Kick-off memo: instrument arm for the Mars rover

The rover's science team needs to touch rock that the rover can only drive up to. We will build a five-axis arm for the front of the rover: azimuth, elevation, elbow, wrist and a turret with four tools. Volume is two arms a year.

**Work**
- The tools and what holds them weigh 2 kg. The whole arm, tools included, may weigh 6 kg.
- Any tool must lie flat on ground 300 mm below the shelf, 0.75 m ahead of the bolt pattern's centre, and press there with 60 N.
- It sweeps 140° from side to side in 30 s, changes from any tool to any other in 12 s, and returns to a spot within 5 mm.
- It holds its pose on Mars without power, and lifts itself at full stretch in tests on Earth.
- Folded for driving, it stays within 0.6 m of the bolt pattern's centre.
- The grinder clogs, and must be cleaned without help.

**Environment**
Abrasive dust, -105 °C, 40 g at launch, 5 g when driving.

**Interfaces**
- Shelf, from below: four M5 on 22 x 32 mm, two 4 mm dowels 36 mm apart.
- Supply 28 V. Four 51-way micro-D connectors (MIL-DTL-83513). No conductor may be spliced between them and the turret.
- Tools: four M3 on 48 x 46 mm, up to 96 mm long.
- It launches stretched out. A 6 mm pin holds it at the elbow, and a lock grips a 14 mm ball on the turret.
- For driving, the turret hooks into a flanged channel: mouth 14 mm, inside 32 mm wide.

**Money and maker**
Aim for 120,000 dollars an arm without the instruments. A small precision machine shop builds it. There is no budget for moulds or dies, and one fitter assembles both arms.

# The design

**What pressing at full reach asks of each joint**

I place the azimuth axis 59 mm ahead of the bolt pattern's centre, the elevation axis 68 mm beyond it, and the tools' plane 77 mm from the wrist axis. At 0.75 m the wrist then stands 546 mm ahead of the elevation axis. Links of 350 and 330 mm reach 0.86 m at that ground level, even with the shortest tool, so the arm works with its elbow raised and bent.

The 60 N acts 623 mm from the elevation axis: 37 N m. From the elbow the lever is 291 mm, which makes 17 N m, and from the wrist 77 mm, which makes 4.6 N m. If one of the grinder's two contact balls, 38 mm off centre, meets the rock first, the turret sees 2.3 N m.

On Earth the stretched arm asks (1.2 kg x 0.25 m + 0.66 x 0.52 + 0.77 x 0.68 + 2.25 x 0.76) x 9.81 = 28 N m at the elevation, with estimated masses. The elbow is asked about 13 N m. Pressing therefore governs. I rate azimuth and elevation at 45 N m, the elbow at 20, and wrist and turret at 9.

**Links side by side**

With both links in one plane, the elbow's actuator would sit in a fork, and the forearm would fold against that fork. I set the forearm 75 mm beside the upper arm instead, so it folds 145° either way. Folded by 120°, the farthest point is the elbow: 59 + 68 + 350 + 44 = 521 mm from the bolt pattern's centre.

The price is twist. The tool stands 153 mm beside the upper arm's axis, so 60 N twists the tube with 9 N m.

**Two kinds of gear, one motor**

All joints share one 20 mm brushed gear motor, 81.4 to 1. Buying and testing one type serves the cost aim.

At shoulder and elbow it drives a size 17 strain wave set of 100 to 1. A planetary stage there would fail twice. Its 0.4° of play is nearly 5 mm at a tool 680 mm away, the whole allowance. The second sun, at 260 MPa for 9 N m, would see 1,300 MPa at 45 N m.

At wrist and turret two planetary stages of 4.33 to 1 follow the motor. A strain wave set there would turn at 6°/s and take 45 s for the 270° between the farthest tools. The planetaries turn at 30°/s and take 9 s.

The motor gives 30 mN m per ampere. I allow for half being lost in the gears and for a 2.5 mN m detent:

- Shoulder: (0.46 A x 30 - 2.5) mN m x 8137 / 2 = 46 N m.
- Elbow: (0.25 x 30 - 2.5) x 8137 / 2 = 20 N m.
- Wrist and turret: (0.5 x 30 - 2.5) x 1528 / 2 = 9.5 N m.

The strain wave set is rated at 31 N m for 2,000 rpm. At our 100 rpm I hold it to its limits of 51 N m on average and 70 N m at repeated peaks. A blocked shoulder gives 56. The elbow takes the same set, whose 31 N m cover its 20, and three alike cost less to buy and qualify.

**Holding still without power**

A friction brake adds a coil and a dusty face to every joint. Four magnets round an iron star on the motor's shaft do the job without current. Through 8137 to 1 their 2.5 mN m hold 20 N m before friction helps, against about 11 N m of arm weight on Mars. The wrist holds 3.8 N m against less than 1. On Earth the stretched arm's 28 N m exceed the elevation's 20, so it could sink onto the fitter when the power fails. In those tests a hoist's sling, taken up as the arm rises, must catch it.

An encoder at each motor counts its turns. A potentiometer at each joint tells the position after a power loss.

**Metal that shrinks with its bearings**

From 20 to -105 °C an aluminium housing would squeeze a 42 mm steel bearing by 42 x 125 x 12.5e-6 = 0.066 mm. Titanium shrinks slightly less than the steel, so housings, shafts and links are titanium. I use grade 2, which comes as ordinary bar, plate and tube and welds well; its yield of about 275 MPa sets the sections. Lids, drums, cans and cable supports are aluminium.

The upper arm is a 28 mm tube with a 1 mm wall: 56 N m over 553 mm³ is 101 MPa, and a blow of 90 N m on the stops makes it 163. The forearm is 22 mm with the same wall: 30 N m over 331 mm³ is 91 MPa.

Angular contact bearings stand in back-to-back pairs. Pressing tilts the azimuth pair most: 60 N x 691 mm = 41 N m, over an effective spread of 24 mm, is about 1.7 kN on each bearing of 2.9 kN. Spring-energised PTFE lips keep dust out, and the output shafts are bored blind so that none passes through them.

**Stops that spare the harness**

Hard stops stand half a degree past each travel, outside the cable drums, so that no chip reaches the strips inside them. The shoulder's are sized for a blow of 90 N m. The strain wave cup's screws hold 68 N m by friction, so two hardened dowels stand behind them.

Titanium comes off only where these blows leave it idle. At the front shelf bolts 90 N m bend the base bracket over 395 mm³, which is 228 MPa. Its window, 15 x 24 mm, therefore lies behind the rear bolts, where at most 39 N m are left over 256 mm³: 152 MPa. The yoke stays whole between hub and cheek, where the azimuth stop's blow bends it. On the hub's other half the rim is milled from 8 mm to 5, since six screws at 8 kN each keep that joint closed up to 180 N m. The two cuts save 13 and 6 g.

**204 conductors across five joints**

Slip rings would break every conductor. A loose loop suits only the elevation's 70°. I run four flex strips of 51 conductors, 25 mm wide and 0.8 mm thick together. They make an open coil round the azimuth motor, a loop at the elevation, and clock springs in drums at elbow, wrist and turret. Each drum and its rear wall have a slit, so an unbroken strip slides in edgewise. Behind the upper arm and in front of the forearm the strips are clamped or laced.

**Tools, brush and locks**

The turret frame is a milled aluminium box with four pads. Each tool plugs in separately. A wire brush on a bent bracket stands out from the forearm. The grinder meets it with the wrist bent 37° past a right angle and the turret turned 11°. The frame also carries the lock ball and a T-shaped parking hook, and the elbow fitting has an eye for the 6 mm pin.

**Making two a year**

Round parts are turned, with bearing seats and threads cut in one chucking where they must run true. The yoke, wrist bracket and turret frame are milled from blocks. Flat parts such as the base bracket, cable saddles and connector panel are laser-cut, which needs no tooling. Small gears are hobbed, and the ring gears wire-cut. Gear motors, strain wave sets, bearings, seals, sensors, connectors and harness are bought.

**Assembly and service**

1. Weld the link tubes to their fittings before any bearing is near.
2. Build and test each actuator on the bench.
3. Build outward from the base, unrolling the harness as the arm grows.
4. Screw on and plug in the tools.

Each actuator has its own plug. The elbow and wrist housings sit in split clamps, and the shoulder's slide into open forks. A tool comes off with four screws and its plug. A damaged strip means stripping the arm, the price of having no splice.

**Check against the brief**

- Mass 6 kg: missed. The estimate is 0.76 + 0.94 + 1.21 + 0.66 + 0.77 + 2.25 = 6.6 kg. The cuts in base bracket and yoke free only 0.02 kg of it. Where the remaining 0.6 kg could come off has to be worked out, and the model doesn't have it; can the rover carry them?
- Tools 2 kg: met, 1.9 kg; the four weigh 1.63 kg, the frame's 72 cm³ of aluminium 0.2, and its studs, screws and plugs about 0.06.
- Reach 0.75 m: met, 0.86 m.
- 60 N there: met; 37 of 45 N m at the elevation, 17 of 20 at the elbow.
- Sweep: met, 160°; 140° takes 23 s.
- Tool change in 12 s: not shown. At full speed it takes about 11 s: 9 s of turning, and 2 s to lift the tools clear by 60 mm and lower them again. The margin is thin: starting, stopping and the loaded motors' speed have to be worked out, and the change timed.
- Return within 5 mm: to be tested. Play at wrist and turret can add up to 2 mm at the grinder.
- Holding on Mars: met by calculation; 20 N m against 11 at the elevation, 3.8 against less than 1 at the wrist.
- Lifting itself on Earth: met, 28 of 45 N m and 13 of 20.
- Folded within 0.6 m: met, 0.52 m.
- Grinder cleaning: provided; to be tested.
- Dust and -105 °C: to be tested.
- 40 g: to be tested; I estimate 110 MPa in the lock ball's thread relief.
- 5 g driving: to be tested; about 75 MPa in the parking hook's stem.
- Interfaces, 28 V and unbroken conductors: met as drawn. The shelf takes four M5 on 22 x 32 mm and two 4 mm dowels 36 mm apart, each tool four M3 on 48 x 46 mm. The ball is 14 mm, the eye 6 mm. The hook's 8 mm stem passes the 14 mm mouth, and its 26 mm bar fits the 32 mm inside. Four 51-way micro-D plugs feed the 204 conductors.
- 120,000 dollars: not costed; prices of the bought units and the shop's hours are needed before release. One motor type, one strain wave size, plain titanium and laser-cut brackets serve it.
- No moulds or dies: met; the made parts are turned, milled, cut, bent or welded.
- One fitter for both arms: not shown; the assembly hours have to be estimated.

One limit remains in use. Past 105° of wrist bend the turret must first be turned so that the forearm passes between two tools, and the rover has to check each move of wrist or turret beforehand.

design.py (build123d, millimetres) builds the pieces and their assembly, and ends with product, the parts list, where each made piece names the folder of its shop programs. Its other words: bodies: what moves as one, the first standing still; joins: how the copies of a body hold; joints: a tree, each at 0 in the pose drawn; couples: gears, screws, belts and cables; cables: drawn only; order: each copy with the way it comes from, and how far; show: about six seconds of the product at work; stands: false if it is held, hung or bolted down; mounted: what a wall, door or bench holds; slings: cloth or cord fast to two bodies; part_of: the larger machine; yearly: how many are made in a year; spec: the ratings, loads, sizes and flows of such a product; drives: what moves each axis; tools: tool points with their payload. Part 1 of 4:

FILE: design.py
"""Five-axis instrument arm of a Mars rover: azimuth, elevation, elbow, wrist and a turret with four tools."""

import math
from collections import defaultdict, namedtuple

from build123d import *


# ---- Skeleton. The azimuth axis is z; the links lie side by side, so that the elbow folds both ways.
SHOULDER_HEIGHT = 80.9  # elevation axis above the lowest point, the end of the azimuth motor's can
SHOULDER_REACH, SHOULDER_SIDE = 68, 65  # upper arm's root from the azimuth axis, along and across the arm
AZIMUTH_RISE = 38  # azimuth output face above the elevation axis
UPPER_ARM, FOREARM = 350, 330
UPPER_PITCH, FOREARM_PITCH, TURRET_TURN = 4, -2.5, 45  # launch pose
TURRET_SIDE = 78  # turret axis behind the forearm
TOOL_HEIGHT = 77  # tools' plane above the wrist axis
TRAVEL = {"azimuth": 160, "elevation": 70, "elbow": 290, "wrist": 340, "turret": 350}
OVERTRAVEL = 0.5  # from each end of travel to the hard stop, degrees

# ---- Fits and threads
PILOT_PLAY, PRESS, SLIP = 0.03, 0.02, 0.02  # off a spigot; a dowel's hole under and over size
EDGE = 0.3  # lead-in chamfer
PITCH = {1.6: 0.35, 2: 0.4, 3: 0.5, 4: 0.7, 5: 0.8, 6: 1, 8: 1.25}
CLEAR = {1.6: 1.8, 2: 2.4, 3: 3.4, 4: 4.5, 5: 5.5}
CLOSE, SUNK = {2: 2.2, 3: 3.2, 4: 4.3, 5: 5.3}, {2: 4, 4: 7.5}  # close clearance holes, counterbores
DOWEL = 3  # the hardened pins that clock and drive the joints
LINK_GRIP, TAP_LEAD = 9, 1.3  # thread that a link's screw takes, and how far a blind thread runs on past a screw's end
CAP_HEAD = {1.6: (3, 1.5), 2: (3.8, 1.5), 3: (5.5, 2.5), 4: (7, 3), 5: (8.5, 4)}  # ISO 4762 head and key
SPANNER_W, SPANNER_H = 3, 1  # slots in the threaded rings
FINE, RELIEF = 0.75, 1.5  # pitch of the ring threads and width of their reliefs

# ---- Gear motor, the same on all joints; z = 0 is the gearhead's face
MOTOR_D, GEARHEAD_L, MOTOR_L = 20, 21, 25
MOTOR_BOSS, MOTOR_PCD, MOTOR_SCREWS = 9, 15, 3
MOTOR_SHAFT, SHAFT_FLAT, SHAFT_COLLAR, SHAFT_END = 4, 3.5, 4.2, 15
ROTOR_SHAFT, TERMINAL_ANGLE = 2, 90
GEARHEAD_RATIO = (13 / 3) ** 3
MOTOR_REAR = -GEARHEAD_L - MOTOR_L
HOLDER_L, HOLDER_BORE, HOLDER_PCD = 8, 11, 15.4  # detent holder
MAGNET_D, MAGNET_L, MAGNET_HOLE, TERMINAL_WAY, TERMINAL_HOLE = 3, 3, 3.1, 2.8, 1
STAR_D, STAR_ARM, STAR_T, STAR_AT, POLES = 9.2, 3, 2.5, 0.9, 4  # soft iron rotor of the detent
MAGNET_CUP_D, MAGNET_CUP_FLOOR, MAGNET_CUP_DEEP, MAGNET_PLAY = 7.6, 0.8, 1, 0.05  # keeps the encoder's magnet off the star
WHEEL_D, WHEEL_T, WHEEL_AT, BOARD_T = 6, 1.5, STAR_AT + STAR_T + MAGNET_CUP_FLOOR, 0.8  # encoder
HEATER_T, HEATER_W, BEAD_H = 0.2, 10, 1.5
CAN_D, CAN_BORE, CAN_L, CAN_END = 25, 23.4, 60, 1
CAN_RECESS_D, CAN_RECESS = 21, 0.3
CAN_FLANGE, CAN_FLANGE_T, CAN_PCD, CAN_SCREWS = 33, 1.5, 29, 3
CAN_NOTCH_W, CAN_NOTCH_L, CAN_EXIT, WIRE_GAP = 5, 9, -5.5, 1.3  # the leads' way out
WIRE_D, TOOL_LEAD_D, FLAT_LEAD_T, WIRE_BEND, FLAT_LEAD_BEND = 1, 2, 0.3, 3.2, 1.2
LEADS = {"azimuth": 0, "elevation": -60, "elbow": 0, "wrist": 30, "turret": 150}  # where each can's notch looks, round its housing
CAN_WAY, LEAD_PADS = (MOTOR_D + CAN_BORE) / 4, 4.3  # the leads' radius in the can, and on the encoder board
PLATE_T, PLATE_RIM_T, PLATE_HUB, PLATE_FLOOR, PLATE_RELIEF = 4, 2.5, 36, 1.5, 0.5  # motor plates

# ---- Strain wave cup set 17, the same at shoulder and elbow, and thin section bearings, at their catalogue sizes
Wave = namedtuple("Wave", "od width pcd holes cup pitch_d boss boss_t bore boss_pcd bolt bolt_l pin_pcd hub hub_h cavity seat flange_t screw tapped dowel_l")
WAVE_17 = Wave(60, 6.5, 54, 12, 21.4, 43.18, 27.2, 3.6, 10, 19, 5, 14, 21.5, 18.8, 4.6, 45, -48.4, 5, 14, 5, 10)
ELBOW_WAVE = WAVE_17._replace(seat=-55, flange_t=6.5, tapped=6.5, dowel_l=8)  # its ring makes the elbow's flange 63 across
WAVE_RATIO, WAVE_SCREWS, WAVE_LIP, LIP_WALL, WASHER_T = 100, 6, 1.5, 1.5, 2
# Class 12.9 M5 at 8 kN hold the cups with 68 N m by friction; two dowels in each stand behind that
CUP_DOWELS, CUP_DOWEL_L = (30, 210), 8
# A class 12.9 M3 at 3 kN in every hole holds the circular splines with 146 N m by friction; two dowels in each stand behind that too
SPLINE_DOWELS = 2
Bearing = namedtuple("Bearing", "bore od width ball balls")
BIG = Bearing(30, 42, 7, 3, 22)
SMALL = Bearing(25.4, 34.924, 4.762, 2.38, 23)

# ---- Shoulder actuators (azimuth and elevation); z = 0 is the output face
RING_D, RING_FACE, RING_T, RING_PCD = 77, -10, 4, 66  # the housing's front flange
MOUNT_ANGLES, LID_ANGLES = (-90, -30, 30, 90), (150, 210)
MOUNT_DOWELS, MOUNT_DOWEL_L = (-60, 60), 12  # pressed through the flange, they clock both the lid and the mount
BARREL_D, FORK_W = 47, 47.6
BIG_FRONT = RING_FACE - 0.5
BIG_REAR = BIG_FRONT - 2 * BIG.width
BIG_SHOULDER_IN, BIG_SHOULDER_OUT = 33.5, 38.5  # what bears on the inner and the outer rings
# Output face: six class 12.9 M5 hold 72 N m by friction; the dowels are uneven, so that a link goes on one way only
BIG_PILOT, BIG_PCD, BIG_SCREWS, BIG_HOLLOW, LINK_SCREW = 11, 20, 6, 7, 5
BIG_DOWEL_PCD, BIG_DOWELS, DOWEL_DEEP = 22, (0, 120), 5.3
BIG_LOCK_D, BIG_LOCK_L, WEB = 35, 5, -14  # the shafts are bored blind, to WEB, so that no dust passes the seals
CLAMP_RING_D, CLAMP_RING_T = 55, 1.2
MODULE, BACKLASH = 0.5, 0.015  # with the planets' pins this leaves 0.4 degrees of play at wrist and turret
STEP_GEAR, STEP_PINION, STEP_W, STEP_Z = 96, 24, 3, -8.5  # potentiometer step-up
BIG_RELIEF = STEP_Z + STEP_W - 1
POT_AT = MODULE * (STEP_GEAR + STEP_PINION) / 2
POT_D, POT_L, POT_BUSH, POT_SHAFT, POT_FLAT = 12.5, 13, 6, 3, 2.5
LID_FACE, LID_RIM, LID_ROOF, LID_FLAT, LID_CAVITY, LID_SEAT = -0.5, -3.8, -5, 52, 51, -6
BIG_SEAL_D, SEAL_W, SEAL_NIP, LID_BORE = 39.5, 2.5, 0.3, BIG_LOCK_D + 0.6
# The shoulder's hard stops are sized for a blow of 90 N m. Elevation: two opposite lugs on the lid meet the dome together, with 2.2 kN and 140 MPa each, and put no side load on the bearings
BIG_STOPS, BIG_STOP_SPAN, BIG_STOP_H, NOTCH_CORNER = (40, 220), 24, 3, 1.6
# Azimuth: the yoke's cheek meets the base bracket level with the middle of the bearings, which share the 3.1 kN; with the arm's weight neither sees over 2 kN
AZIMUTH_STOP, STOP_SHOULDER, STOP_PRONG, STOP_CORNER = TRAVEL["azimuth"] / 2 + OVERTRAVEL, 35, 38.5, 5.2  # the faces end so far along the cheek's edge and back
PRONG_BEVEL = RING_D + EDGE  # from this circle the prong is bevelled underneath, so that the elevation housing's rear flange swings past

# ---- Front end shared by elbow, wrist and turret; z = 0 is the output face
NOSE_D, NOSE_FACE, LOCK_TOP, NOSE_L = 42, -2.5, -0.5, 28  # the clock spring winds round this nose
SMALL_FRONT, RING_POT_W = -8, 4
SMALL_REAR = SMALL_FRONT - 2 * SMALL.width - RING_POT_W
SMALL_RELIEF = SMALL_FRONT + 0.5
SMALL_SHOULDER_IN, SMALL_SHOULDER_OUT = 28, 32
# Output face: four class 12.9 M5 hold 38 N m by friction; the dowels are uneven, so that drum and link go on one way only
SMALL_PILOT, SMALL_PILOT_L, SMALL_PCD, SMALL_SCREWS, SMALL_HOLLOW = 8, 4.5, 16, 4, 7
SMALL_DOWEL_PCD, SMALL_DOWELS, LINK_TURN = 17, (0, 90), {"elbow": 0, "wrist": 180, "turret": 0}
SMALL_LOCK_THREAD, SMALL_LOCK_D, RETAINER_THREAD, SMALL_SEAL_D = 25, 28.5, 37, 32
# A ring potentiometer's track has a lug in a keyway of the housing, and its wiper a notch over a pin in the shaft; in mid travel they lie opposite
KEY_AT, PIN_AT = {"elbow": 180, "wrist": 180, "turret": 90}, {"elbow": 180, "wrist": 0, "turret": 90}
KEY_W, KEY_H, WIPER_PIN, WIPER_PIN_DEEP = 3, 0.55, 3, 3
GROOVE_DEEP, GROOVE_END, LEAD_HOLE = 1, {"elbow": -29, "wrist": -31, "turret": -22.6}, 2  # the way of its flat lead
COLLAR_D, COLLAR_L, LAND_D = 44, 1.5, NOSE_D  # stop of the drum lid, and the land that the wrist's clamps grip
ELBOW_COLLAR_L, ELBOW_LAND_D = 3, 49  # the elbow's land lies round the cup, and ends short of the strip's bend
CUP_ROOM, CAVITY_CORNER = 1, 1.5  # the elbow's cavity ends so far past the cup's face
DRUM_D, DRUM_WALL, DRUM_FLOOR, DRUM_HUB_T, DRUM_HUB_D, DRUM_REAR = 68, 1, 1.5, 3, 24, -26.2
DRUM_LID_D, DRUM_LID_T, FELT_T = 63, 2, 1.8  # a felt strip on the lid's rim wipes the drum's bore
OUTER_SLOT, INNER_SLOT, SLOT_W, SLOT_L = 30.5, 22.5, 1.5, 18  # where the strip leaves a drum
MOUTH_GAP, MOUTH_BORE = 0.25, RETAINER_THREAD + 0.4

# ---- Hard stops of elbow, wrist and turret. All stand outside the drums, where the force is small and no chip can reach the harness
# Elbow: a rib on the drum meets a lug on an arm under the housing. The lug is as long as the nose, so that the blow enters the drum at its floor, not at its open rim
ELBOW_STOP_AT, RIB_SPAN, LUG_TIP, LUG_ARM_T, LUG_ARM_W, LUG_R = 105, 34, -MOUTH_GAP, 6, 38, (35, 44)
LUG_CORNER = 3  # clears the blends at the rib's foot
LUG_SPAN = 360 - TRAVEL["elbow"] - 2 * OVERTRAVEL - RIB_SPAN
# Wrist: a dog on the wrist's drum meets a spur on the turret's drum; a blow of 26 N m puts 690 N on 19 mm2, 37 MPa, and 80 MPa in the spur's root
DOG_R, DOG_REAR, DOG_CORNER, WRIST_DEAD = 39.5, -8, 1.6, 180 - TRAVEL["wrist"] / 2 - OVERTRAVEL
SPUR_AT, SPUR_R, SPUR_W, SPUR_ROOT_W, SPUR_GUSSET, SPUR_REAR = 90, 48.5, 6, 14, 42, -3
# The turret's travel leaves only 9 degrees, so its teeth stand far out, on a block outside the drum and under the frame: 140 MPa when struck with 26 N m
TOOTH, TOOTH_H, TOOTH_GAP = (360 - TRAVEL["turret"]) / 2 - OVERTRAVEL, 2.5, 0.3
BLOCK_R, BLOCK_SPAN, BLOCK_FRONT, BLOCK_CORNER, FRAME_TOOTH, TOOTH_CORNER = 41.5, 24, 2, 3.2, (37.7, 47), 32

# ---- Planetary output of wrist and turret: two stages of 13 to 3
SUN, PLANET, ANNULUS, PLANETS = 18, 21, 60, 3
STAGE_RATIO = 1 + ANNULUS / SUN
ORBIT = MODULE * (SUN + PLANET) / 2
GEAR_W, GEAR_GAP, CARRIER_T, CARRIER_D, PLANET_PIN, SUN_HEX = 6, 0.2, 4, 28, 4, 6.5
PLANET_BORE = PLANET_PIN + 0.03  # ground; pins, teeth and thrust faces carry a film of perfluoropolyether grease
THRUST_RING, THRUST_SEAT, PLANET_SHIM = (11, 26, 0.5), (26.3, 0.4), (PLANET_PIN, 8, 0.1)  # keep the planets' ends off the titanium
ANNULUS_PILOT, ANNULUS_PCD, SPIGOT_L, THROAT = 33, 37, 1, 30
# Six class 12.9 M2 at 1.5 kN hold a ring gear with 25 N m by friction; two dowels key it to its housing, with 66 MPa on their holes when a stop is struck
ANNULUS_SCREWS, ANNULUS_DOWELS, ANNULUS_DOWEL, ANNULUS_DOWEL_L = (0, 45, 135, 180, 225, 315), (90, 270), 2.5, 8
ANNULUS_D, ANNULUS_RIB = 35, 4.8
TOOTHED_L = 2 * GEAR_W + CARRIER_T + 4 * GEAR_GAP
ANNULUS_L = TOOTHED_L + 2 * SPIGOT_L
TURRET_REAR, SPACER_L = -28.5, 58  # the wrist is longer by its bearing spacers
WRIST_REAR = TURRET_REAR - SPACER_L
CARRIER_HOLLOW, SHAFT_WAIST, SPACER_LAND = 13, 17, 2.5
TURRET_FLANGE_T, TURRET_PCD, DECK_SCREWS = 3, 56, (0, 90, 180, 240)  # the odd screw clears a boss and clocks the frame

# ---- Base and yoke
PLATE_8, BASE_L, BASE_W, FORK_TIP = 8, 92, 48, 8
BASE_BOLTS, BASE_DOWELS = [(x, y) for x in (48, 70) for y in (-16, 16)], [(59, -18), (59, 18)]  # the rover's shelf
BASE_DOWEL = 4
BULKHEAD_T, BULKHEAD_R, BULKHEAD_FOOT, BULKHEAD_H, PANEL_X = 2, 2, 14, 53, 93
TONGUE_END, TONGUE_TIES = 28, (34, 72)  # the bulkhead's tongue, to which the base strip is laced
BULKHEAD_SCREWS = [(PANEL_X - 12.5, y) for y in (-18, 18)]
BASE_WINDOW = (15, 24, 3)  # between these screws; further forward a blow on the elevation's stops needs the whole plate
BULKHEAD_PLUGS, PLUG_HOLES, PLUG_BODY = (-11.5, -21.5, -31.5, -41.5), 31, (26, 7.8)  # four 51-way micro-D
PLUG_CUTOUT, PANEL_POST_HOLE = (27, 8), 2.7  # the rover's receptacles enter the panel: MIL-DTL-83513 size 51, shell 26.7 x 7.5
ELEVATION_CLOCK = 30  # the cheek's fork opens away from this direction
HUB_D, HUB_FLOOR, HUB_WELL = 46, 5, 30
HUB_FREE = 40.5  # middle of the yoke hub's half that faces away from the cheek; its rim is milled down to the floor
CHEEK_SLOPE, CHEEK_TOP, POST_CORNER = 25, [(25, 54), (44, 58, 4), (58, 46)], (48.5, -20, 4)
CHEEK_EDGE, POST_AT, POST_D, POST_L = 37, (42, -17), 10, 45
YOKE_ROOT = 16  # the arm begins so far from the elevation axis
GUIDE_T, GUIDE_H, GUIDE_TIE = 3, 22, 9.5  # the strip guide behind the cheek
GUIDE_SCREWS, GUIDE_PLATE = [(35, 20.5), (24, 25)], [(39, 15, 3), (20, 21.5, 3)]  # along the cheek and down from the elevation axis

# ---- Links
DOME_D, DOME_OFFSET, DOME_BORE, DOME_FLAT, DOME_CAP_L = 46, 18, 29, 17, 2
CAP_STEM, CAP_THREAD, CAP_RELIEF, CAP_PINS, CAP_PIN_D = 10, (-3.5, 3), 2, 18, 2  # the cap screws into the elevation shaft
UPPER_D, FORE_D, TUBE_WALL = 28, 22, 1
SLEEVE_D, SLEEVE_SPIGOT, SLEEVE_START, SLEEVE_END, SOCKET_L = 31, 25, 14.5, 57, 5
PURGE_AT, PURGE_ANGLE, PURGE_HOLES, PURGE_SPOT = 44, -20, 3, 0.2  # three screws round the sleeve close the holes through which the welds are purged
ELBOW_OFFSET = 48  # elbow output face behind the upper arm's axis
CLAMP_W, CLAMP_GAP, CLAMP_SCREWS_AT, CLAMP_EAR, CAP_EAR_T, CAP_WALL, SADDLE_EAR_T = 14, 0.5, 24.5, 28.5, 13.5, 2.5, 9
Clamp = namedtuple("Clamp", "land screws_at ear")
WRIST_CLAMP, ELBOW_CLAMP = Clamp(LAND_D, CLAMP_SCREWS_AT, CLAMP_EAR), Clamp(ELBOW_LAND_D, 29, 33)
NECK_START, NECK_END, NECK_BORE, NECK_FLOOR, NECK_SPIGOT = 32.5, 60, 23, 4, 4
LUG_AT, LUG_D, LUG_HOLE = (18, 32), 14, 6  # eye for the rover's pin puller
KNUCKLE_D, KNUCKLE_OFFSET, KNUCKLE_FRONT, KNUCKLE_BORE, KNUCKLE_FLOOR, KNUCKLE_MITRE, KNUCKLE_SOCKET = 32, 24, 13, 26, 4, 13, 10.3
BRACKET_W, BRACKET_WELL, PEDESTAL_H = 30, 25, 35
FRAME_AF, FRAME_PAD, FRAME_H, FRAME_WALL, FRAME_CORNER, DECK_T = 78, 58, 62, 3, 22, 3
WINDOW_W, WINDOWS, WINDOW_DEEP, TOOL_SCREWS = 36, [(-6, 17), (-27, -15)], 11, [(x, y) for x in (-24, 24) for y in (-23, 23)]
NARROW_WINDOW, NARROW_AT, NARROW_TOP = 10, -14, 23  # beside the lock ball's boss, which runs down to the deck
TOOL_FLANGE_T, GRINDER_L = 3, 96
TEE_NECK, TEE_H, TEE_L, TEE_W, BALL_H, BALL_D = 24, 32, 26, 12, 12, 14
Stud = namedtuple("Stud", "size length core collar stem boss radius angle")  # the last three in the frame
TEE, BALL = Stud(5, 10, 3.7, 10, 8, 10, 42.5, -45), Stud(8, 12, 6.2, 12, 10, 13, 32.5, -90)  # threads and bosses
STUD_RELIEF, STUD_COLLAR_H, BALL_FLATS = 2, 3, 11

# ---- Harness
# Four shielded strips of 51 conductors, 0.2 thick, lie loose on one another and run unbroken from the bulkhead to the turret; drawn as one band
STRIP_W, LAYER_T, LAYERS = 25, 0.2, 4
STRIP_T, STRIP_BEND = LAYERS * LAYER_T, 5  # no fixed bend is tighter than 25 times a strip's thickness
TAIL_W = SLOT_L - 2  # the strips are narrower where they leave a drum, so that a coil's end flats pass each other 5.8 apart, with four turns (3.2) between them at most
COIL_TURNS, COIL_PITCH, COIL_BEND = 4, 0.9, (8, 29)  # the clock springs: whole turns, and radius and angle of the first bend
# The radii of their first two half turns set their length. As drawn they wind in 225 degrees and let out 200; the wrist's, which needs 263 and 78, gives 305 and 125
COIL_FIRST, COIL_SECOND = 25.5, {"elbow": 26, "wrist": 27.5, "turret": 26}
WRAP_SWEEP, WRAP_FIRST, WRAP_PITCH, WRAP_BEND, WRAP_Z = 540, 19.3, 2, (6, 60), 15  # open coil round the azimuth motor, good for 165 degrees each way
UPPER_STRIP_AT, FORE_STRIP_AT = 17, 13.5  # strip's inner face from the tube's axis
UPPER_SADDLES, ELBOW_PLUG_AT, TAPE_BAND = (92, 158, 221), 271, (58, 80)  # along the upper arm
STRIP_START, BRANCH, PIGTAIL_WRAP = 42, (229, 252), (288, 317)
ROOT_SADDLE, WRAP_SADDLE = 36, 74  # under the sleeve, and behind the taped band
EDGE_CLIPS, EDGE_SADDLE_CUT, EDGE_BAR_L = (54, 64), 9, 12  # where the strip folds under the sleeve, only its upper edge is held
LOOP_ROOT, LOOP_BEND, LOOP_BIGHT, LOOP_TIES = 33, 12, (10, -42), (0.33, 0.5)  # the loop under the shoulder
SADDLE_T, SADDLE_HOLES, SADDLE_L, BAR_T, TAPE_T = 4, 29, 34, 1, 0.4
SADDLE_FACE = UPPER_STRIP_AT + STRIP_T - 0.2  # the ears stand short of the strip, so that the bar squeezes it
FORE_PADS, FORE_TIES, BRUSH_SEATS = (64, 112, 180, 240, 304), (54, 124, 200, 276, 296), (115, 133)  # along the forearm
PAD_W, TIE_W, TIE_T, BRUSH_D, BRUSH_L = 5, 2.5, 0.6, 24, 6
SEAT_W, BRUSH_SEAT_L, BRUSH_FACE, SADDLE_EAR = 16, 12, 17, 5
BRUSH_WRIST, BRUSH_TURRET, BRUSH_DIP = 37, 11, 1  # the grinder meets its brush with the wrist and the turret so far toward the forearm
BRUSH_SHEET, BRUSH_FOOT_D, BRUSH_END_D, BRUSH_ROOT = 3, 26, 14, (-4, 16)
MicroD = namedtuple("MicroD", "holes shell body")  # MIL-DTL-83513: the jackscrews' spacing, and the lengths of the plug's shell and body
WAYS_15, WAYS_25, WAYS_31 = MicroD(18.3, 12.2, 13.8), MicroD(24.5, 18.6, 20.3), MicroD(28.3, 22.4, 24.1)
FLANGE_W, FLANGE_EARS, SHELL_W, SHELL_DEEP, SHELL_PLAY, BODY_W = 7.8, 5.4, 4.6, 2.8, 0.1, 6.8
SOCKET_HOLES, SOCKET_T, SOCKET_H, PLUG_H = WAYS_15.holes, 2.5, 6, 6  # 15-way at the joints
ELBOW_SOCKET_FOOT, ELBOW_SOCKET_FACE = 6, 9  # its foot is square; its face lies so far from the mounting screws
# Three tools carry a right-angle socket behind their flange, which enters a window of the frame and looks up in the open well
TOOL_SOCKET_IN, TOOL_SOCKET_TOP, XRAY_SOCKET_IN, XRAY_SOCKET_TOP = 8, 14, 16.5, 21  # from the pad, and above the tools' plane
IRON_PAD, IRON_SOCKET_AT, SIDE_ENTRY = (-25.5, 2, 24), -2, 4  # the fourth has its connector on its flank; a side-entry plug takes its lead so far above its face
SOCKET_REAR, STANDOFF_AF, STANDOFF_H, STANDOFF_STUD = 4.5, 4, 10, 3  # the sockets stand off, so that their wires enter from behind
JACKPOST_AF, JACKPOST_STUD, JACKPOST_DEEP, POST_STUD = 3.5, 5, 3, 6
PANEL_POST_AF, PANEL_POST_H, PANEL_POST_D = 3.5, 2.7, 2.6  # jackposts of the bulkhead, on which the receptacles' flanges seat
SOCKET_ON_BASE, SOCKET_ON_GUIDE, SOCKET_ON_BRACKET, SOCKET_ON_DECK = 59, (28, 47), 28, 31

UP = (Align.CENTER, Align.CENTER, Align.MIN)
DOWN = (Align.CENTER, Align.CENTER, Align.MAX)


# ================================================================ Sketches and features
def polar(radius, angle):
    return radius * math.cos(math.radians(angle)), radius * math.sin(math.radians(angle))


def half_section(*corners):
    """Half of a turned section from its corners: (diameter, z), or (diameter, z, chamfer)."""
    points = []
    for before, (d, z, *edge), after in zip(corners[-1:] + corners[:-1], corners, corners[1:] + corners[:1]):
        here = Vector(d / 2, z)
        points += [here + (Vector(p[0] / 2, p[1]) - here).normalized() * edge[0] for p in (before, after)] if edge else [here]
    with BuildSketch(Plane.XZ) as half:
        with BuildLine():
            Polyline(*points, close=True)
        make_face()
    return half.sketch


def ring_section(bore, outside, low, high, edge=EDGE):
    edge = (edge,) if edge else ()
    return half_section((bore, low, *edge), (outside, low, *edge), (outside, high, *edge), (bore, high, *edge))


def outline(*corners, plane=Plane.XY):
    """A flat shape from its corners: (x, y), or (x, y, radius)."""
    with BuildSketch(plane) as shape:
        with BuildLine():
            Polyline(*[c[:2] for c in corners], close=True)
        make_face()
        for x, y, *radius in corners:
            if radius:
                fillet(shape.vertices().sort_by_distance((x, y))[0], radius[0])
    return shape.sketch


def beside(edge, by):
    """The parallel of a line, arc or spline."""
    count = {GeomType.LINE: 1, GeomType.CIRCLE: 2}.get(edge.geom_type, 30)
    points = [edge @ (k / count) + (edge % (k / count)).rotate(Axis.Z, 90) * by for k in range(count + 1)]
    return Edge.make_line(*points) if count == 1 else Edge.make_three_point_arc(*points) if count == 2 else Edge.make_spline(points, [edge % 0, edge % 1])


def band(path, thickness, plane=Plane.XY):
    """A strip seen edge-on, along a smooth path."""
    sides = (-thickness / 2, thickness / 2)
    ends = [Edge.make_line(*[path @ t + (path % t).rotate(Axis.Z, 90) * by for by in sides]) for t in (0, 1)]
    return plane * Face(Wire([*[beside(edge, by) for by in sides for edge in path.edges()], *ends]))


def coil(inner, outer, flat, sweep, first, second, pitch, bend, turn):
    """The middle line of a wound strip. It starts with a flat across +x and a bend, grows anticlockwise in half circles, and ends with a flat across the angle of the sweep."""
    edge = flat / 2
    with BuildLine() as path:
        run = Line((inner, -edge), (inner, edge))
        run = JernArc(run @ 1, run % 1, bend, turn)
        for radius in (first, *[second + k * pitch / 2 for k in range(2 * int(sweep / 360) - 1)]):
            run = JernArc(run @ 1, run % 1, radius, 180)
        end = Line(*[Vector(outer, y).rotate(Axis.Z, sweep) for y in (-edge, edge)])
        centre, outward = Vector(outer - bend, -edge).rotate(Axis.Z, sweep), (run % 1).rotate(Axis.Z, -90)
        radius = ((run @ 1 - centre).length ** 2 - bend**2) / (2 * ((run @ 1 - centre).dot(outward) - bend))  # of the arc that touches the last bend
        run = TangentArc(run @ 1, centre + (centre - run @ 1 + outward * radius).normalized() * bend, tangent=run % 1)
        TangentArc(run @ 1, end @ 0, tangent=run % 1)
    return Wire(path.edges())


def flank(teeth, inside=False):
    """(radius, half angle) along an involute flank, from root to tip. Inside: the gaps of a ring gear."""
    r, pressure = MODULE * teeth / 2, math.radians(20)
    base = r * math.cos(pressure)
    root, tip = (r - MODULE, r + 1.25 * MODULE) if inside else (r - 1.25 * MODULE, r + MODULE)
    half = (math.pi * MODULE / 2 + (BACKLASH if inside else -BACKLASH)) / (2 * r) + math.tan(pressure) - pressure
    start = max(root + (0 if inside else 0.4 * MODULE), base)
    rolls = [(q, math.acos(base / q)) for q in (start, (start + tip) / 2, tip)]
    involute = [(q, math.degrees(half - math.tan(a) + a)) for q, a in rolls]
    return [(root, involute[0][1] + math.degrees(0.25 * MODULE / root))] * (not inside) + involute  # the hob leaves the foot wider


def gear(teeth, z=0, inside=False):
    """Spur teeth of 20 degrees, the first on +x."""
    side, step = flank(teeth, inside), 360 / teeth
    with BuildSketch(Plane.XY.offset(z)) as wheel:
        with BuildLine():
            for k in range(teeth):
                rise, fall = ([polar(r, k * step + way * a) for r, a in side] for way in (-1, 1))
                for points in (rise, fall):
                    ThreePointArc(*points[-3:])
                    if len(points) > 3:
                        Line(*points[:2])
                Line(rise[-1], fall[-1])
                Line(fall[0], polar(side[0][0], (k + 1) * step - side[0][1]))
        make_face()
    return wheel.sketch


def d_bore(shaft, flat):
    """For a shaft with one flat, on +x."""
    with BuildSketch() as bore:
        Circle(shaft / 2 + PILOT_PLAY)
        with Locations((flat - shaft / 2 + PILOT_PLAY, 0)):
            Rectangle(shaft, shaft, align=(Align.MIN, Align.CENTER), mode=Mode.SUBTRACT)
    return bore.sketch


def sector(inner, outer, middle, span, z):
    with BuildSketch(Plane.XY.offset(z)) as piece:
        with BuildLine():
            arcs = [CenterArc((0, 0), r, middle - span / 2, span) for r in (inner, outer)]
            for t in (0, 1):
                Line(arcs[0] @ t, arcs[1] @ t)
        make_face()
    return piece.sketch


def tapped(size, depth):
    """Blind threads at the current locations, with the tap drill's run-out."""
    Hole(size / 2, depth)
    Hole((size - PITCH[size]) / 2, depth + 2 * PITCH[size])


def circle_of(pcd, angles, z=0):
    return [(*polar(pcd / 2, a), z) for a in angles]


def spaced(count, start=0):
    return [start + k * 360 / count for k in range(count)]


def stop_notch(middle):
    """A sector of the dome that one of the lid's lugs runs in; its flanks are the hard stops."""
    with BuildSketch() as notch:
        add(sector(LID_BORE / 2 - NOTCH_CORNER, HUB_D / 2 + 1, middle, TRAVEL["elevation"] + 2 * OVERTRAVEL + BIG_STOP_SPAN, 0))
        fillet(notch.vertices().sort_by_distance((0, 0))[:2], NOTCH_CORNER)
    return notch.sketch


def shoulder_face_holes():
    """What a link needs to sit on a shoulder shaft, whose face is z = 0: pilot, screws and dowels."""
    Hole(BIG_PILOT / 2, HUB_FLOOR)
    with Locations(circle_of(BIG_PCD, spaced(BIG_SCREWS, 30))):
        Hole(CLOSE[LINK_SCREW] / 2, HUB_FLOOR)
    with Locations(circle_of(BIG_DOWEL_PCD, BIG_DOWELS)):
        Hole((DOWEL + SLIP) / 2, HUB_FLOOR)


def small_dowels(turn, z=0):
    return circle_of(SMALL_DOWEL_PCD, [a + turn for a in SMALL_DOWELS], z)


def small_face_holes(depth, turn=0):
    """The same for an elbow, wrist or turret shaft."""
    Hole(SMALL_PILOT / 2, depth)
    with PolarLocations(SMALL_PCD / 2, SMALL_SCREWS, 45):
        Hole(CLOSE[LINK_SCREW] / 2, depth)
    with Locations(small_dowels(turn)):
        Hole((DOWEL + SLIP) / 2, depth)


# ================================================================ Motor end of every actuator
def motor_plate_holes():
    with PolarLocations(MOTOR_PCD / 2, MOTOR_SCREWS):
        Hole(CLEAR[2] / 2, PLATE_T)
    with Locations(circle_of(MOTOR_PCD, spaced(MOTOR_SCREWS), PLATE_FLOOR)):
        Cylinder(SUNK[2] / 2, PLATE_T, align=UP, mode=Mode.SUBTRACT)
    with PolarLocations(CAN_PCD / 2, CAN_SCREWS, 30):
        Hole(2 / 2, PLATE_T)


CAN_PILOT = [(MOTOR_BOSS + SLIP, 0), (MOTOR_D + 0.4, 0), (MOTOR_D + 0.4, -CAN_FLANGE_T), (CAN_BORE - PILOT_PLAY, -CAN_FLANGE_T, EDGE), (CAN_BORE - PILOT_PLAY, 0)]


def wave_motor_plate(w):
    """Centres the gear motor on the circular spline."""
    back, outside, top = PLATE_T - PLATE_RIM_T, w.od + 2 * LIP_WALL, PLATE_T + WAVE_LIP
    with BuildPart() as plate:
        revolve(half_section(*CAN_PILOT, (PLATE_HUB, 0, EDGE), (PLATE_HUB, back), (outside, back, 0.8), (outside, top, EDGE), (w.od + SLIP, top, EDGE), (w.od + SLIP, PLATE_T),
                             (w.cavity, PLATE_T), (w.cavity, PLATE_T - PLATE_RELIEF), (MOTOR_BOSS + SLIP, PLATE_T - PLATE_RELIEF)), Axis.Z)
        motor_plate_holes()
        with PolarLocations(w.pcd / 2, w.holes, 30):
            Hole(CLEAR[3] / 2, PLATE_T)
    return plate.part


def make_shoulder_motor_plate():
    return wave_motor_plate(WAVE_17)


def make_elbow_motor_plate():
    return wave_motor_plate(ELBOW_WAVE)


def make_planetary_motor_plate():
    seat, pilot, (recess, deep) = PLATE_T - SPIGOT_L, ANNULUS_PILOT - PILOT_PLAY, THRUST_SEAT
    with BuildPart() as plate:
        revolve(half_section(*CAN_PILOT, (NOSE_D, 0, EDGE), (NOSE_D, seat), (pilot, seat), (pilot, PLATE_T, EDGE), (recess, PLATE_T), (recess, PLATE_T - deep), (MOTOR_BOSS + SLIP, PLATE_T - deep)), Axis.Z)
        motor_plate_holes()
        with Locations(circle_of(ANNULUS_PCD, ANNULUS_SCREWS)):
            Hole(CLOSE[2] / 2, PLATE_T)
    return plate.part


def make_thrust_ring():
    """Covers the motor's screws; the first planets run against it."""
    bore, outside, thickness = THRUST_RING
    with BuildPart() as ring:
        Cylinder(outside / 2, thickness, align=UP)
        Hole(bore / 2)
    return ring.part


def make_motor_can():
    with BuildPart() as can:
        revolve(half_section((0, CAN_RECESS - CAN_L), (CAN_RECESS_D, CAN_RECESS - CAN_L), (CAN_RECESS_D, -CAN_L), (CAN_D, -CAN_L, 0.6), (CAN_D, -CAN_FLANGE_T), (CAN_FLANGE, -CAN_FLANGE_T), (CAN_FLANGE, 0),
                             (CAN_BORE, 0, EDGE), (CAN_BORE, CAN_END - CAN_L), (0, CAN_END - CAN_L)), Axis.Z)
        with PolarLocations(CAN_PCD / 2, CAN_SCREWS, 30):
            Hole(CLOSE[2] / 2, CAN_FLANGE_T)
        with Locations((0, CAN_D / 2, 0)):
            Box(CAN_NOTCH_W, CAN_FLANGE - MOTOR_D, CAN_NOTCH_L, align=DOWN, mode=Mode.SUBTRACT)
    return can.part


MAGNET_SEATS = [Rot(0, 0, a) * Location((HOLDER_BORE / 2, 0, STAR_AT + STAR_T / 2), (0, 90, 0)) for a in spaced(POLES, 45)]


def make_detent_holder():
    """Four magnets, poles alternating and flush with the bore, hold the star with about 2.5 mN m; their fields cancel at the encoder on the top."""
    with BuildPart() as holder:
        revolve(ring_section(HOLDER_BORE, MOTOR_D, 0, HOLDER_L), Axis.Z)
        with PolarLocations(HOLDER_PCD / 2, 2):
            Hole(CLEAR[1.6] / 2)
        with PolarLocations(HOLDER_PCD / 2, 2, TERMINAL_ANGLE):
            Hole(TERMINAL_WAY / 2)  # the motor's terminals pass through
        with Locations(MAGNET_SEATS):
            Hole(MAGNET_HOLE / 2, (MOTOR_D - HOLDER_BORE) / 2)
    return holder.part


def make_detent_star():
    """It slips on to the rotor's shaft and is set with retaining compound, so that no force passes through the motor's bearings."""
    with BuildPart() as star:
        with BuildSketch() as cross:
            Rectangle(STAR_D + 2, STAR_ARM)
            Rectangle(STAR_ARM, STAR_D + 2)
            Circle(STAR_D / 2, mode=Mode.INTERSECT)
            fillet(cross.vertices().sort_by_distance((0, 0))[:4], 1)
        extrude(amount=STAR_T)
        Hole((ROTOR_SHAFT + SLIP) / 2)
    return star.part


def make_magnet_cup():
    """Centres the encoder's magnet on the shaft's end, clear of the star's iron and close under the sensor, which sees 50 to 70 mT and needs 30."""
    bore, pocket, top = ROTOR_SHAFT + SLIP, WHEEL_D + MAGNET_PLAY, MAGNET_CUP_FLOOR + MAGNET_CUP_DEEP
    with BuildPart() as cup:
        revolve(half_section((bore, 0), (MAGNET_CUP_D, 0), (MAGNET_CUP_D, top, 0.2), (pocket, top, 0.2), (pocket, MAGNET_CUP_FLOOR), (bore, MAGNET_CUP_FLOOR)), Axis.Z)
    return cup.part


def make_encoder_board():
    with BuildPart() as board:
        Cylinder(MOTOR_D / 2, BOARD_T, align=UP)
        with PolarLocations(HOLDER_PCD / 2, 2):
            Hole(CLEAR[1.6] / 2)
        with PolarLocations(HOLDER_PCD / 2, 2, TERMINAL_ANGLE):
            Hole(TERMINAL_HOLE / 2)
    return board.part


# ================================================================ Strain wave actuators
def spline_seat(w, waist):
    """Rear of a housing: cavity for the cup, seat and lip for the circular spline, and the flange."""
    outside, lip = w.od + 2 * LIP_WALL, w.seat - WAVE_LIP
    return [(w.cavity, w.seat, EDGE), (w.od + SLIP, w.seat), (w.od + SLIP, lip, EDGE), (outside, lip, EDGE), (outside, w.seat + w.flange_t), (waist, w.seat + w.flange_t)]


def spline_dowels(w, z=0):
    """Each stands midway between two screws."""
    return circle_of(w.pcd, spaced(SPLINE_DOWELS, 180 / w.holes), z)


def spline_holes(w):
    with Locations(circle_of(w.pcd, spaced(w.holes), w.seat)):
        tapped(3, w.tapped)
    with Locations(spline_dowels(w, w.seat)):
        Hole((DOWEL - PRESS) / 2, w.dowel_l / 2)


def cup_pilot(w, hollow, flange):
    """Rear of an output shaft, with its blind bore, where the cup's boss is centred."""
    face, pilot = w.seat + w.cup, w.bore - PILOT_PLAY
    return [(0, WEB), (hollow, WEB), (hollow, face - 2.5), (pilot, face - 2.5, EDGE), (pilot, face), (flange, face, EDGE)]


def cup_dowel_depth(w):
    return CUP_DOWEL_L - w.boss_t + EDGE


def cup_face_holes(w):
    with Locations(circle_of(w.boss_pcd, spaced(WAVE_SCREWS), w.seat + w.cup)):
        tapped(w.bolt, w.bolt_l - w.boss_t - WASHER_T + TAP_LEAD)
    with Locations(circle_of(w.pin_pcd, CUP_DOWELS, w.seat + w.cup)):
        Hole((DOWEL - PRESS) / 2, cup_dowel_depth(w))


def cup_washer(w):
    with BuildPart() as washer:
        revolve(ring_section(w.bore - 1, w.boss, 0, WASHER_T), Axis.Z)
        with PolarLocations(w.boss_pcd / 2, WAVE_SCREWS):
            Hole(CLOSE[w.bolt] / 2)
    return washer.part


def make_shoulder_cup_washer():
    return cup_washer(WAVE_17)


def make_elbow_cup_washer():
    return cup_washer(ELBOW_WAVE)


def make_shoulder_housing():
    back = RING_FACE - RING_T
    with BuildPart() as housing:
        revolve(half_section(*spline_seat(WAVE_17, BARREL_D), (BARREL_D, back), (RING_D, back), (RING_D, RING_FACE, EDGE), (BIG.od, RING_FACE, 0.5), (BIG.od, BIG_REAR),
                             (BIG_SHOULDER_OUT, BIG_REAR), (BIG_SHOULDER_OUT, BIG_REAR - 1.5), (WAVE_17.cavity, BIG_REAR - 1.5)), Axis.Z)
        spline_holes(WAVE_17)
        for size, places in ((CLEAR[4], circle_of(RING_PCD, MOUNT_ANGLES, back)), (4, circle_of(RING_PCD, LID_ANGLES, back)),
                             (DOWEL - PRESS, circle_of(RING_PCD, MOUNT_DOWELS, back)), (POT_BUSH, [(-POT_AT, 0, back)])):
            with Locations(places):
                Cylinder(size / 2, RING_T, align=UP, mode=Mode.SUBTRACT)
    return housing.part


def make_shoulder_shaft():
    root, pilot = BIG.bore - 1.2, BIG_PILOT - PILOT_PLAY
    with BuildPart() as shaft:
        revolve(half_section(*cup_pilot(WAVE_17, BIG_HOLLOW, BIG_SHOULDER_IN), (BIG_SHOULDER_IN, BIG_REAR), (BIG.bore, BIG_REAR), (BIG.bore, BIG_RELIEF), (root, BIG_RELIEF),
                             (root, BIG_RELIEF + RELIEF), (BIG.bore, BIG_RELIEF + RELIEF), (BIG.bore, 0, 0.6), (pilot, 0), (pilot, 2.5, EDGE), (0, 2.5)), Axis.Z)
        cup_face_holes(WAVE_17)
        with Locations((0, 0, 2.5)):
            tapped(4, 7.5)  # for the dome cap
        with PolarLocations(BIG_PCD / 2, BIG_SCREWS, 30):
            tapped(LINK_SCREW, LINK_GRIP + TAP_LEAD)
        with Locations(circle_of(BIG_DOWEL_PCD, BIG_DOWELS)):
            Hole((DOWEL - PRESS) / 2, DOWEL_DEEP)
    return shaft.part


def spanner_slots(pcd, z):
    with Locations((0, 0, z)), PolarLocations(pcd / 2, 2):
        Box(8, SPANNER_W, SPANNER_H, align=DOWN, mode=Mode.SUBTRACT)


def make_shoulder_lock_ring():
    """M30 x 0.75; it preloads the bearings through the step-up gear, and its rim is the seal's land."""
    with BuildPart() as ring:
        revolve(half_section((BIG.bore, 0), (BIG_LOCK_D, 0, EDGE), (BIG_LOCK_D, BIG_LOCK_L, EDGE), (BIG.bore, BIG_LOCK_L)), Axis.Z)
        spanner_slots(BIG_LOCK_D - 2, BIG_LOCK_L)
    return ring.part


def make_bearing_clamp_ring():
    """Its nose bears on the outer rings alone, and is faced at assembly to nip them by 0.03."""
    outside, nose_d, tip = CLAMP_RING_D - PILOT_PLAY, BIG.od - 0.2, BIG_FRONT - RING_FACE
    with BuildPart() as ring:
        revolve(half_section((BIG_SHOULDER_OUT, tip, EDGE), (nose_d, tip), (nose_d, 0), (outside, 0), (outside, CLAMP_RING_T, EDGE), (BIG_SHOULDER_OUT, CLAMP_RING_T)), Axis.Z)
    return ring.part


def make_step_up_gear():
    """It turns the potentiometer only, through a sprung split pinion."""
    with BuildPart() as wheel:
        extrude(gear(STEP_GEAR), STEP_W)
        Cylinder(BIG_SHOULDER_IN / 2, STEP_Z - BIG_FRONT, align=DOWN)
        Hole((BIG.bore + PILOT_PLAY) / 2)
    return wheel.part


def make_azimuth_lid():
    """The dished cover over the step-up gears; it clamps the outer rings and carries the seal."""
    seat, seal = RING_FACE + CLAMP_RING_T, LID_ROOF + SEAL_W
    with BuildPart() as lid:
        revolve(half_section((RING_D, RING_FACE, EDGE), (RING_D, LID_RIM), (LID_FLAT, LID_FACE), (LID_BORE, LID_FACE), (LID_BORE, seal), (BIG_SEAL_D, seal),
                             (BIG_SEAL_D, LID_ROOF, EDGE), (LID_CAVITY, LID_ROOF), (LID_CAVITY, seat), (CLAMP_RING_D, seat), (CLAMP_RING_D, RING_FACE, EDGE)), Axis.Z)
        with Locations((-POT_AT, 0, LID_ROOF)):
            Cylinder(MODULE * (STEP_PINION + 4) / 2, LID_ROOF - RING_FACE, align=DOWN, mode=Mode.SUBTRACT)
        with Locations(circle_of(RING_PCD, MOUNT_ANGLES + LID_ANGLES, LID_SEAT)):
            Hole(CLEAR[4] / 2)
            Cylinder(SUNK[4] / 2, -LID_SEAT, align=UP, mode=Mode.SUBTRACT)
        with Locations(circle_of(RING_PCD, MOUNT_DOWELS, RING_FACE)):
            Hole((DOWEL + SLIP) / 2, (MOUNT_DOWEL_L - RING_T) / 2 + 0.5)
    return lid.part


def make_shoulder_lid():
    """The same cover for the elevation, with its two stop lugs."""
    with BuildPart() as lid:
        add(make_azimuth_lid())
        for middle in BIG_STOPS:
            extrude(sector(LID_BORE / 2, HUB_D / 2, middle, BIG_STOP_SPAN, LID_FACE), BIG_STOP_H - LID_FACE, dir=(0, 0, 1))
    return lid.part


# ================================================================ Front end of elbow, wrist and turret
LID_FRONT = DRUM_REAR + DRUM_LID_T


def nose(rear):
    """A housing's front: mouth, retainer thread, relief, and the bearings' bore down to its shoulder."""
    relief, top = SMALL_RELIEF, -MOUTH_GAP
    return [(NOSE_D, top), (MOUTH_BORE, top), (MOUTH_BORE, NOSE_FACE), (RETAINER_THREAD, NOSE_FACE), (RETAINER_THREAD, relief + RELIEF), (MOUTH_BORE, relief + RELIEF), (MOUTH_BORE, relief),
            (SMALL.od, relief, EDGE), (SMALL.od, rear)]


def lid_stop(land, length):
    return [(land, -NOSE_L - length), (COLLAR_D, -NOSE_L - length), (COLLAR_D, -NOSE_L), (NOSE_D, -NOSE_L)]


POT_Z = SMALL_FRONT - SMALL.width - RING_POT_W / 2
KEY_END, GROOVE_FLOOR, LEAD_R = POT_Z - RING_POT_W / 2 - 0.5, NOSE_D / 2 - GROOVE_DEEP, (NOSE_D - GROOVE_DEEP) / 2


def clamp_dowel_holes(land, levels):
    with Locations([Location((-land / 2, 0, z), (0, 90, 0)) for z in levels]):
        Hole((DOWEL + SLIP) / 2, 4)


def lead_groove(joint, turn):
    with BuildSketch(Plane(Rot(0, 0, turn) * Location(Plane.YZ.offset(GROOVE_FLOOR)))) as groove:
        with Locations((0, (POT_Z + GROOVE_END[joint]) / 2)):
            SlotCenterToCenter(POT_Z - GROOVE_END[joint], KEY_W, rotation=90)
    return groove.sketch


def potentiometer_way(joint):
    """The track's lug and its flat lead slide down the keyway; the lead is drawn out through the cross hole, and runs back in a groove under the clock spring."""
    with Locations(Rot(0, 0, KEY_AT[joint])):
        with Locations((0, 0, KEY_END)):
            Box(SMALL.od / 2 + KEY_H, KEY_W, SMALL_RELIEF - KEY_END, align=(Align.MIN, Align.CENTER, Align.MIN), mode=Mode.SUBTRACT)
        with Locations(Location((NOSE_D / 2, 0, POT_Z), (0, 90, 0))):
            Hole(KEY_W / 2, 4)
    extrude(lead_groove(joint, KEY_AT[joint]), COLLAR_D / 2 - GROOVE_FLOOR, mode=Mode.SUBTRACT)


ELBOW_CLAMP_Z = ELBOW_WAVE.seat + ELBOW_WAVE.flange_t + CLAMP_W / 2
WRIST_CLAMP_Z = KNUCKLE_OFFSET + DRUM_HUB_T - TURRET_SIDE
WRIST_CAPS_Z = [WRIST_CLAMP_Z + side * (BRACKET_W - CLAMP_W) / 2 for side in (-1, 1)]

def make_elbow_housing():
    """An arm on its collar and land reaches round the drum's rim, and carries the stop lug."""
    cavity_end = ELBOW_WAVE.seat + ELBOW_WAVE.cup + CUP_ROOM
    with BuildPart() as housing:
        revolve(half_section(*spline_seat(ELBOW_WAVE, ELBOW_LAND_D), *lid_stop(ELBOW_LAND_D, ELBOW_COLLAR_L), *nose(SMALL_REAR), (SMALL_SHOULDER_OUT, SMALL_REAR),
                             (SMALL_SHOULDER_OUT, cavity_end), (ELBOW_WAVE.cavity, cavity_end, CAVITY_CORNER)), Axis.Z)
        spline_holes(ELBOW_WAVE)
        for root, rear, front in ((ELBOW_LAND_D, LUG_ARM_T, ELBOW_COLLAR_L), (COLLAR_D, ELBOW_COLLAR_L, 0)):
            with BuildSketch(Plane.XY.offset(-NOSE_L - rear)) as arm:
                Circle(LUG_R[1])
                with Locations(Rot(0, 0, ELBOW_STOP_AT)):
                    Rectangle(2 * LUG_R[1], LUG_ARM_W, align=(Align.MIN, Align.CENTER), mode=Mode.INTERSECT)
                Circle(root / 2)
                fillet([v for v in arm.vertices() if math.hypot(v.X, v.Y) < LUG_R[0] and v.distance_to((*polar(root / 2, ELBOW_STOP_AT), 0)) < LUG_ARM_W], 5.2)
                Circle(root / 2 - 1, mode=Mode.SUBTRACT)
            extrude(amount=rear - front)
        with BuildSketch(Plane.XY.offset(-NOSE_L)) as lug:
            add(sector(*LUG_R, ELBOW_STOP_AT, LUG_SPAN, 0))
            fillet(lug.vertices().sort_by_distance((0, 0, 0))[:2], LUG_CORNER)
        extrude(amount=LUG_TIP + NOSE_L)
        potentiometer_way("elbow")
        clamp_dowel_holes(ELBOW_LAND_D, [ELBOW_CLAMP_Z])
    return housing.part


def annulus_seat(bearings_end, rear):
    """Shoulder for the outer ring, and the spigot that centres the ring gear."""
    pilot = ANNULUS_PILOT - PILOT_PLAY
    return [(THROAT, bearings_end), (THROAT, rear - SPIGOT_L), (pilot, rear - SPIGOT_L, EDGE), (pilot, rear)]


def annulus_holes(joint, rear):
    """The ring gear is clocked with the motor plate."""
    with Locations(Rot(0, 0, LEADS[joint] - 90)):
        with Locations(circle_of(ANNULUS_PCD, ANNULUS_SCREWS, rear)):
            Cylinder(2 / 2, 4.8, align=UP, mode=Mode.SUBTRACT)
            Cylinder((2 - PITCH[2]) / 2, 5.6, align=UP, mode=Mode.SUBTRACT)
        with Locations(circle_of(ANNULUS_PCD, ANNULUS_DOWELS, rear)):
            Cylinder((ANNULUS_DOWEL - PRESS) / 2, ANNULUS_DOWEL_L / 2, align=UP, mode=Mode.SUBTRACT)


def make_wrist_housing():
    end = SMALL_REAR - SPACER_L
    with BuildPart() as housing:
        revolve(half_section(*annulus_seat(end, WRIST_REAR), (LAND_D, WRIST_REAR, EDGE), *lid_stop(LAND_D, COLLAR_L), *nose(end)), Axis.Z)
        annulus_holes("wrist", WRIST_REAR)
        potentiometer_way("wrist")
        clamp_dowel_holes(LAND_D, WRIST_CAPS_Z)
    return housing.part


DECK_SEAT = LID_FRONT - TURRET_FLANGE_T
SLOT_SIDE = 180 - TURRET_TURN  # the frame's corner where the strip comes up through the deck


def slot_line(x):
    """The middle of a strip's slot: its two ends, and the far end of the slit through which the strip is slid in edgewise."""
    middle, end = x + (SLOT_W - STRIP_T) / 2, (SLOT_L - SLOT_W) / 2  # the strip lies on the slot's inner side
    return (middle, -end), (middle, end), polar(DRUM_D / 2 + SLOT_W, math.degrees(math.atan2(end, middle)))


def strip_slot(x, z, first=0):
    """Slot and slit, or from the second point on the slit alone."""
    points = [Vector(p) for p in slot_line(x)[first:]]
    with BuildSketch(Plane.XY.offset(z)) as slot:
        for a, b in zip(points, points[1:]):
            SlotCenterPoint((a + b) / 2, b, SLOT_W)
    return slot.sketch


def make_turret_housing():
    """Its flange closes the drum and carries the turret frame."""
    front, pilot = LID_FRONT, COLLAR_D - PILOT_PLAY
    with BuildPart() as housing:
        revolve(half_section(*annulus_seat(SMALL_REAR, TURRET_REAR), (pilot, TURRET_REAR, EDGE), (pilot, DECK_SEAT), (DRUM_LID_D, DECK_SEAT, EDGE), (DRUM_LID_D, front), (NOSE_D, front),
                             *nose(SMALL_REAR)), Axis.Z)
        annulus_holes("turret", TURRET_REAR)
        potentiometer_way("turret")
        with Locations(circle_of(TURRET_PCD, [SLOT_SIDE - a for a in DECK_SCREWS], front)):
            Hole(3 / 2, TURRET_FLANGE_T)
        with Locations(circle_of(2 * LEAD_R, [KEY_AT["turret"]], TURRET_REAR)):
            Hole(LEAD_HOLE / 2, GROOVE_END["turret"] - TURRET_REAR)
        extrude(strip_slot(INNER_SLOT, DECK_SEAT), TURRET_FLANGE_T, mode=Mode.SUBTRACT)
    return housing.part


def shaft_front(bearings_end):
    """Shoulder, bearing seat, M25 x 0.75 thread with its relief, and the pilot for the link."""
    relief, pilot = SMALL_RELIEF, SMALL_PILOT - PILOT_PLAY
    return [(SMALL_SHOULDER_IN, bearings_end), (SMALL.bore, bearings_end), (SMALL.bore, relief, EDGE), (SMALL_LOCK_THREAD - 1.2, relief), (SMALL_LOCK_THREAD - 1.2, relief + RELIEF),
            (SMALL_LOCK_THREAD, relief + RELIEF), (SMALL_LOCK_THREAD, 0, 0.6), (pilot, 0), (pilot, SMALL_PILOT_L, EDGE), (0, SMALL_PILOT_L)]


def wiper_pin_seat(joint):
    """The floor of its hole; z points outward."""
    return Rot(0, 0, PIN_AT[joint]) * Location((SMALL.bore / 2 - WIPER_PIN_DEEP, 0, POT_Z), (0, 90, 0))


def shaft_front_holes(joint):
    with PolarLocations(SMALL_PCD / 2, SMALL_SCREWS, 45):
        tapped(LINK_SCREW, LINK_GRIP + TAP_LEAD)
    with Locations(small_dowels(LINK_TURN[joint])):
        Hole((DOWEL - PRESS) / 2, DOWEL_DEEP)
    with Locations(wiper_pin_seat(joint)):
        Cylinder((WIPER_PIN - PRESS) / 2, WIPER_PIN_DEEP, align=UP, mode=Mode.SUBTRACT)


def make_elbow_shaft():
    with BuildPart() as shaft:
        revolve(half_section(*cup_pilot(ELBOW_WAVE, SMALL_HOLLOW, SMALL_SHOULDER_IN), *shaft_front(SMALL_REAR)), Axis.Z)
        cup_face_holes(ELBOW_WAVE)
        shaft_front_holes("elbow")
    return shaft.part


def carrier_shaft(joint, longer):
    """An output shaft whose rear flange is the carrier of the last planets."""
    face = TURRET_REAR - SPIGOT_L - longer
    with BuildPart() as shaft:
        revolve(half_section((0, WEB), (CARRIER_HOLLOW, WEB), (CARRIER_HOLLOW, face, EDGE), (SMALL_SHOULDER_IN, face, EDGE), *shaft_front(SMALL_REAR - longer)), Axis.Z)
        shaft_front_holes(joint)
        with Locations(circle_of(2 * ORBIT, spaced(PLANETS), face)):
            Hole((PLANET_PIN - PRESS) / 2, 7)
    return shaft.part


SPACER_FRONT = POT_Z - RING_POT_W / 2
WAIST_Z = (SPACER_FRONT - SPACER_L + SPACER_LAND, SPACER_FRONT - SPACER_LAND)


def make_wrist_shaft():
    """Turned slim under the spacer."""
    with BuildPart() as shaft:
        add(carrier_shaft("wrist", SPACER_L))
        revolve(ring_section(SHAFT_WAIST, SMALL_SHOULDER_IN, *WAIST_Z, 0), Axis.Z, mode=Mode.SUBTRACT)
    return shaft.part


def make_turret_shaft():
    return carrier_shaft("turret", 0)


def make_inner_spacer():
    with BuildPart() as tube:
        revolve(ring_section(SMALL.bore + 0.1, SMALL_SHOULDER_IN, 0, SPACER_L, 0.2), Axis.Z)
    return tube.part


def make_outer_spacer():
    with BuildPart() as tube:
        revolve(ring_section(SMALL_SHOULDER_OUT + 0.5, SMALL.od - 0.1, 0, SPACER_L, 0.2), Axis.Z)
    return tube.part


def make_lock_ring():
    """M25 x 0.75; it preloads the inner rings, and its rim is the seal's land."""
    length, free = LOCK_TOP - SMALL_FRONT, SMALL.bore + 0.2
    with BuildPart() as ring:
        revolve(half_section((free, 0), (SMALL_LOCK_D, 0, 0.2), (SMALL_LOCK_D, length, EDGE), (SMALL_LOCK_THREAD, length), (SMALL_LOCK_THREAD, 2), (free, 2)), Axis.Z)
        spanner_slots(SMALL_LOCK_D - 2, length)
    return ring.part


def make_seal_retainer():
    """M37 x 0.75; it clamps the outer rings and holds the seal."""
    length, nose_d = NOSE_FACE - SMALL_FRONT, SMALL.od - 0.2
    with BuildPart() as ring:
        revolve(half_section((SMALL_SEAL_D, 0, EDGE), (nose_d, 0, 0.2), (nose_d, 2), (RETAINER_THREAD, 2, 0.5), (RETAINER_THREAD, length, 0.5),
                             (SMALL_LOCK_D + 0.6, length), (SMALL_LOCK_D + 0.6, length - 2), (SMALL_SEAL_D, length - 2)), Axis.Z)
        spanner_slots(SMALL_SEAL_D + 1, length)
    return ring.part


def drum_section():
    inside, floor = DRUM_D - 2 * DRUM_WALL, DRUM_HUB_T - DRUM_FLOOR
    return half_section((SMALL_PILOT, 0), (DRUM_HUB_D, 0), (DRUM_HUB_D, floor), (inside, floor), (inside, DRUM_REAR, EDGE), (DRUM_D, DRUM_REAR), (DRUM_D, DRUM_HUB_T, 0.6), (SMALL_PILOT, DRUM_HUB_T))


def drum_slot(mode):
    """The slot in the floor, and the slit down the wall."""
    extrude(strip_slot(OUTER_SLOT, DRUM_HUB_T), -DRUM_FLOOR, mode=mode)
    extrude(strip_slot(OUTER_SLOT, DRUM_HUB_T, 1), DRUM_REAR - DRUM_HUB_T, mode=mode)


def cable_drum(joint, *stops):
    """Clamped between shaft and link, it bounds the strip's clock spring. Each stop: its plan, the radius that blends it into the wall, and its rear and front."""
    with BuildPart() as drum:
        revolve(drum_section(), Axis.Z)
        for shape, corner, rear, front in stops:
            with BuildSketch(Plane.XY.offset(rear)) as plan:
                Circle(DRUM_D / 2)
                add(shape)
                fillet([v for v in plan.vertices() if abs(math.hypot(v.X, v.Y) - DRUM_D / 2) < 0.01 and shape.distance_to(v) < 0.01], corner)
                Circle((DRUM_D - DRUM_WALL) / 2, mode=Mode.SUBTRACT)
            extrude(amount=front - rear)
        small_face_holes(DRUM_HUB_T, LINK_TURN[joint])
        drum_slot(Mode.SUBTRACT)
    return drum.part


def stop_block(middle, span, rear, front):
    return sector(NOSE_D / 2, BLOCK_R, middle, span, 0), BLOCK_CORNER, rear, front


def make_elbow_drum():
    return cable_drum("elbow", stop_block(ELBOW_STOP_AT, RIB_SPAN, DRUM_REAR, BLOCK_FRONT))


def make_wrist_drum():
    """The flanks of its dog lie flat on the spur's at both ends of travel."""
    flanks = [Vector(-reach, side * SPUR_W / 2).rotate(Axis.Z, side * WRIST_DEAD) for side, reach in ((1, DRUM_LID_D / 2), (1, SPUR_R), (-1, SPUR_R), (-1, DRUM_LID_D / 2))]
    with BuildSketch() as dog:
        add(outline(*[(p.X, p.Y) for p in flanks]))
        Circle(DOG_R, mode=Mode.INTERSECT)
    return cable_drum("wrist", (dog.sketch, DOG_CORNER, DOG_REAR, BLOCK_FRONT))


TOOTH_TIP = PEDESTAL_H + DRUM_HUB_T - TOOL_HEIGHT + FRAME_H / 2 + TOOTH_GAP  # just short of the frame
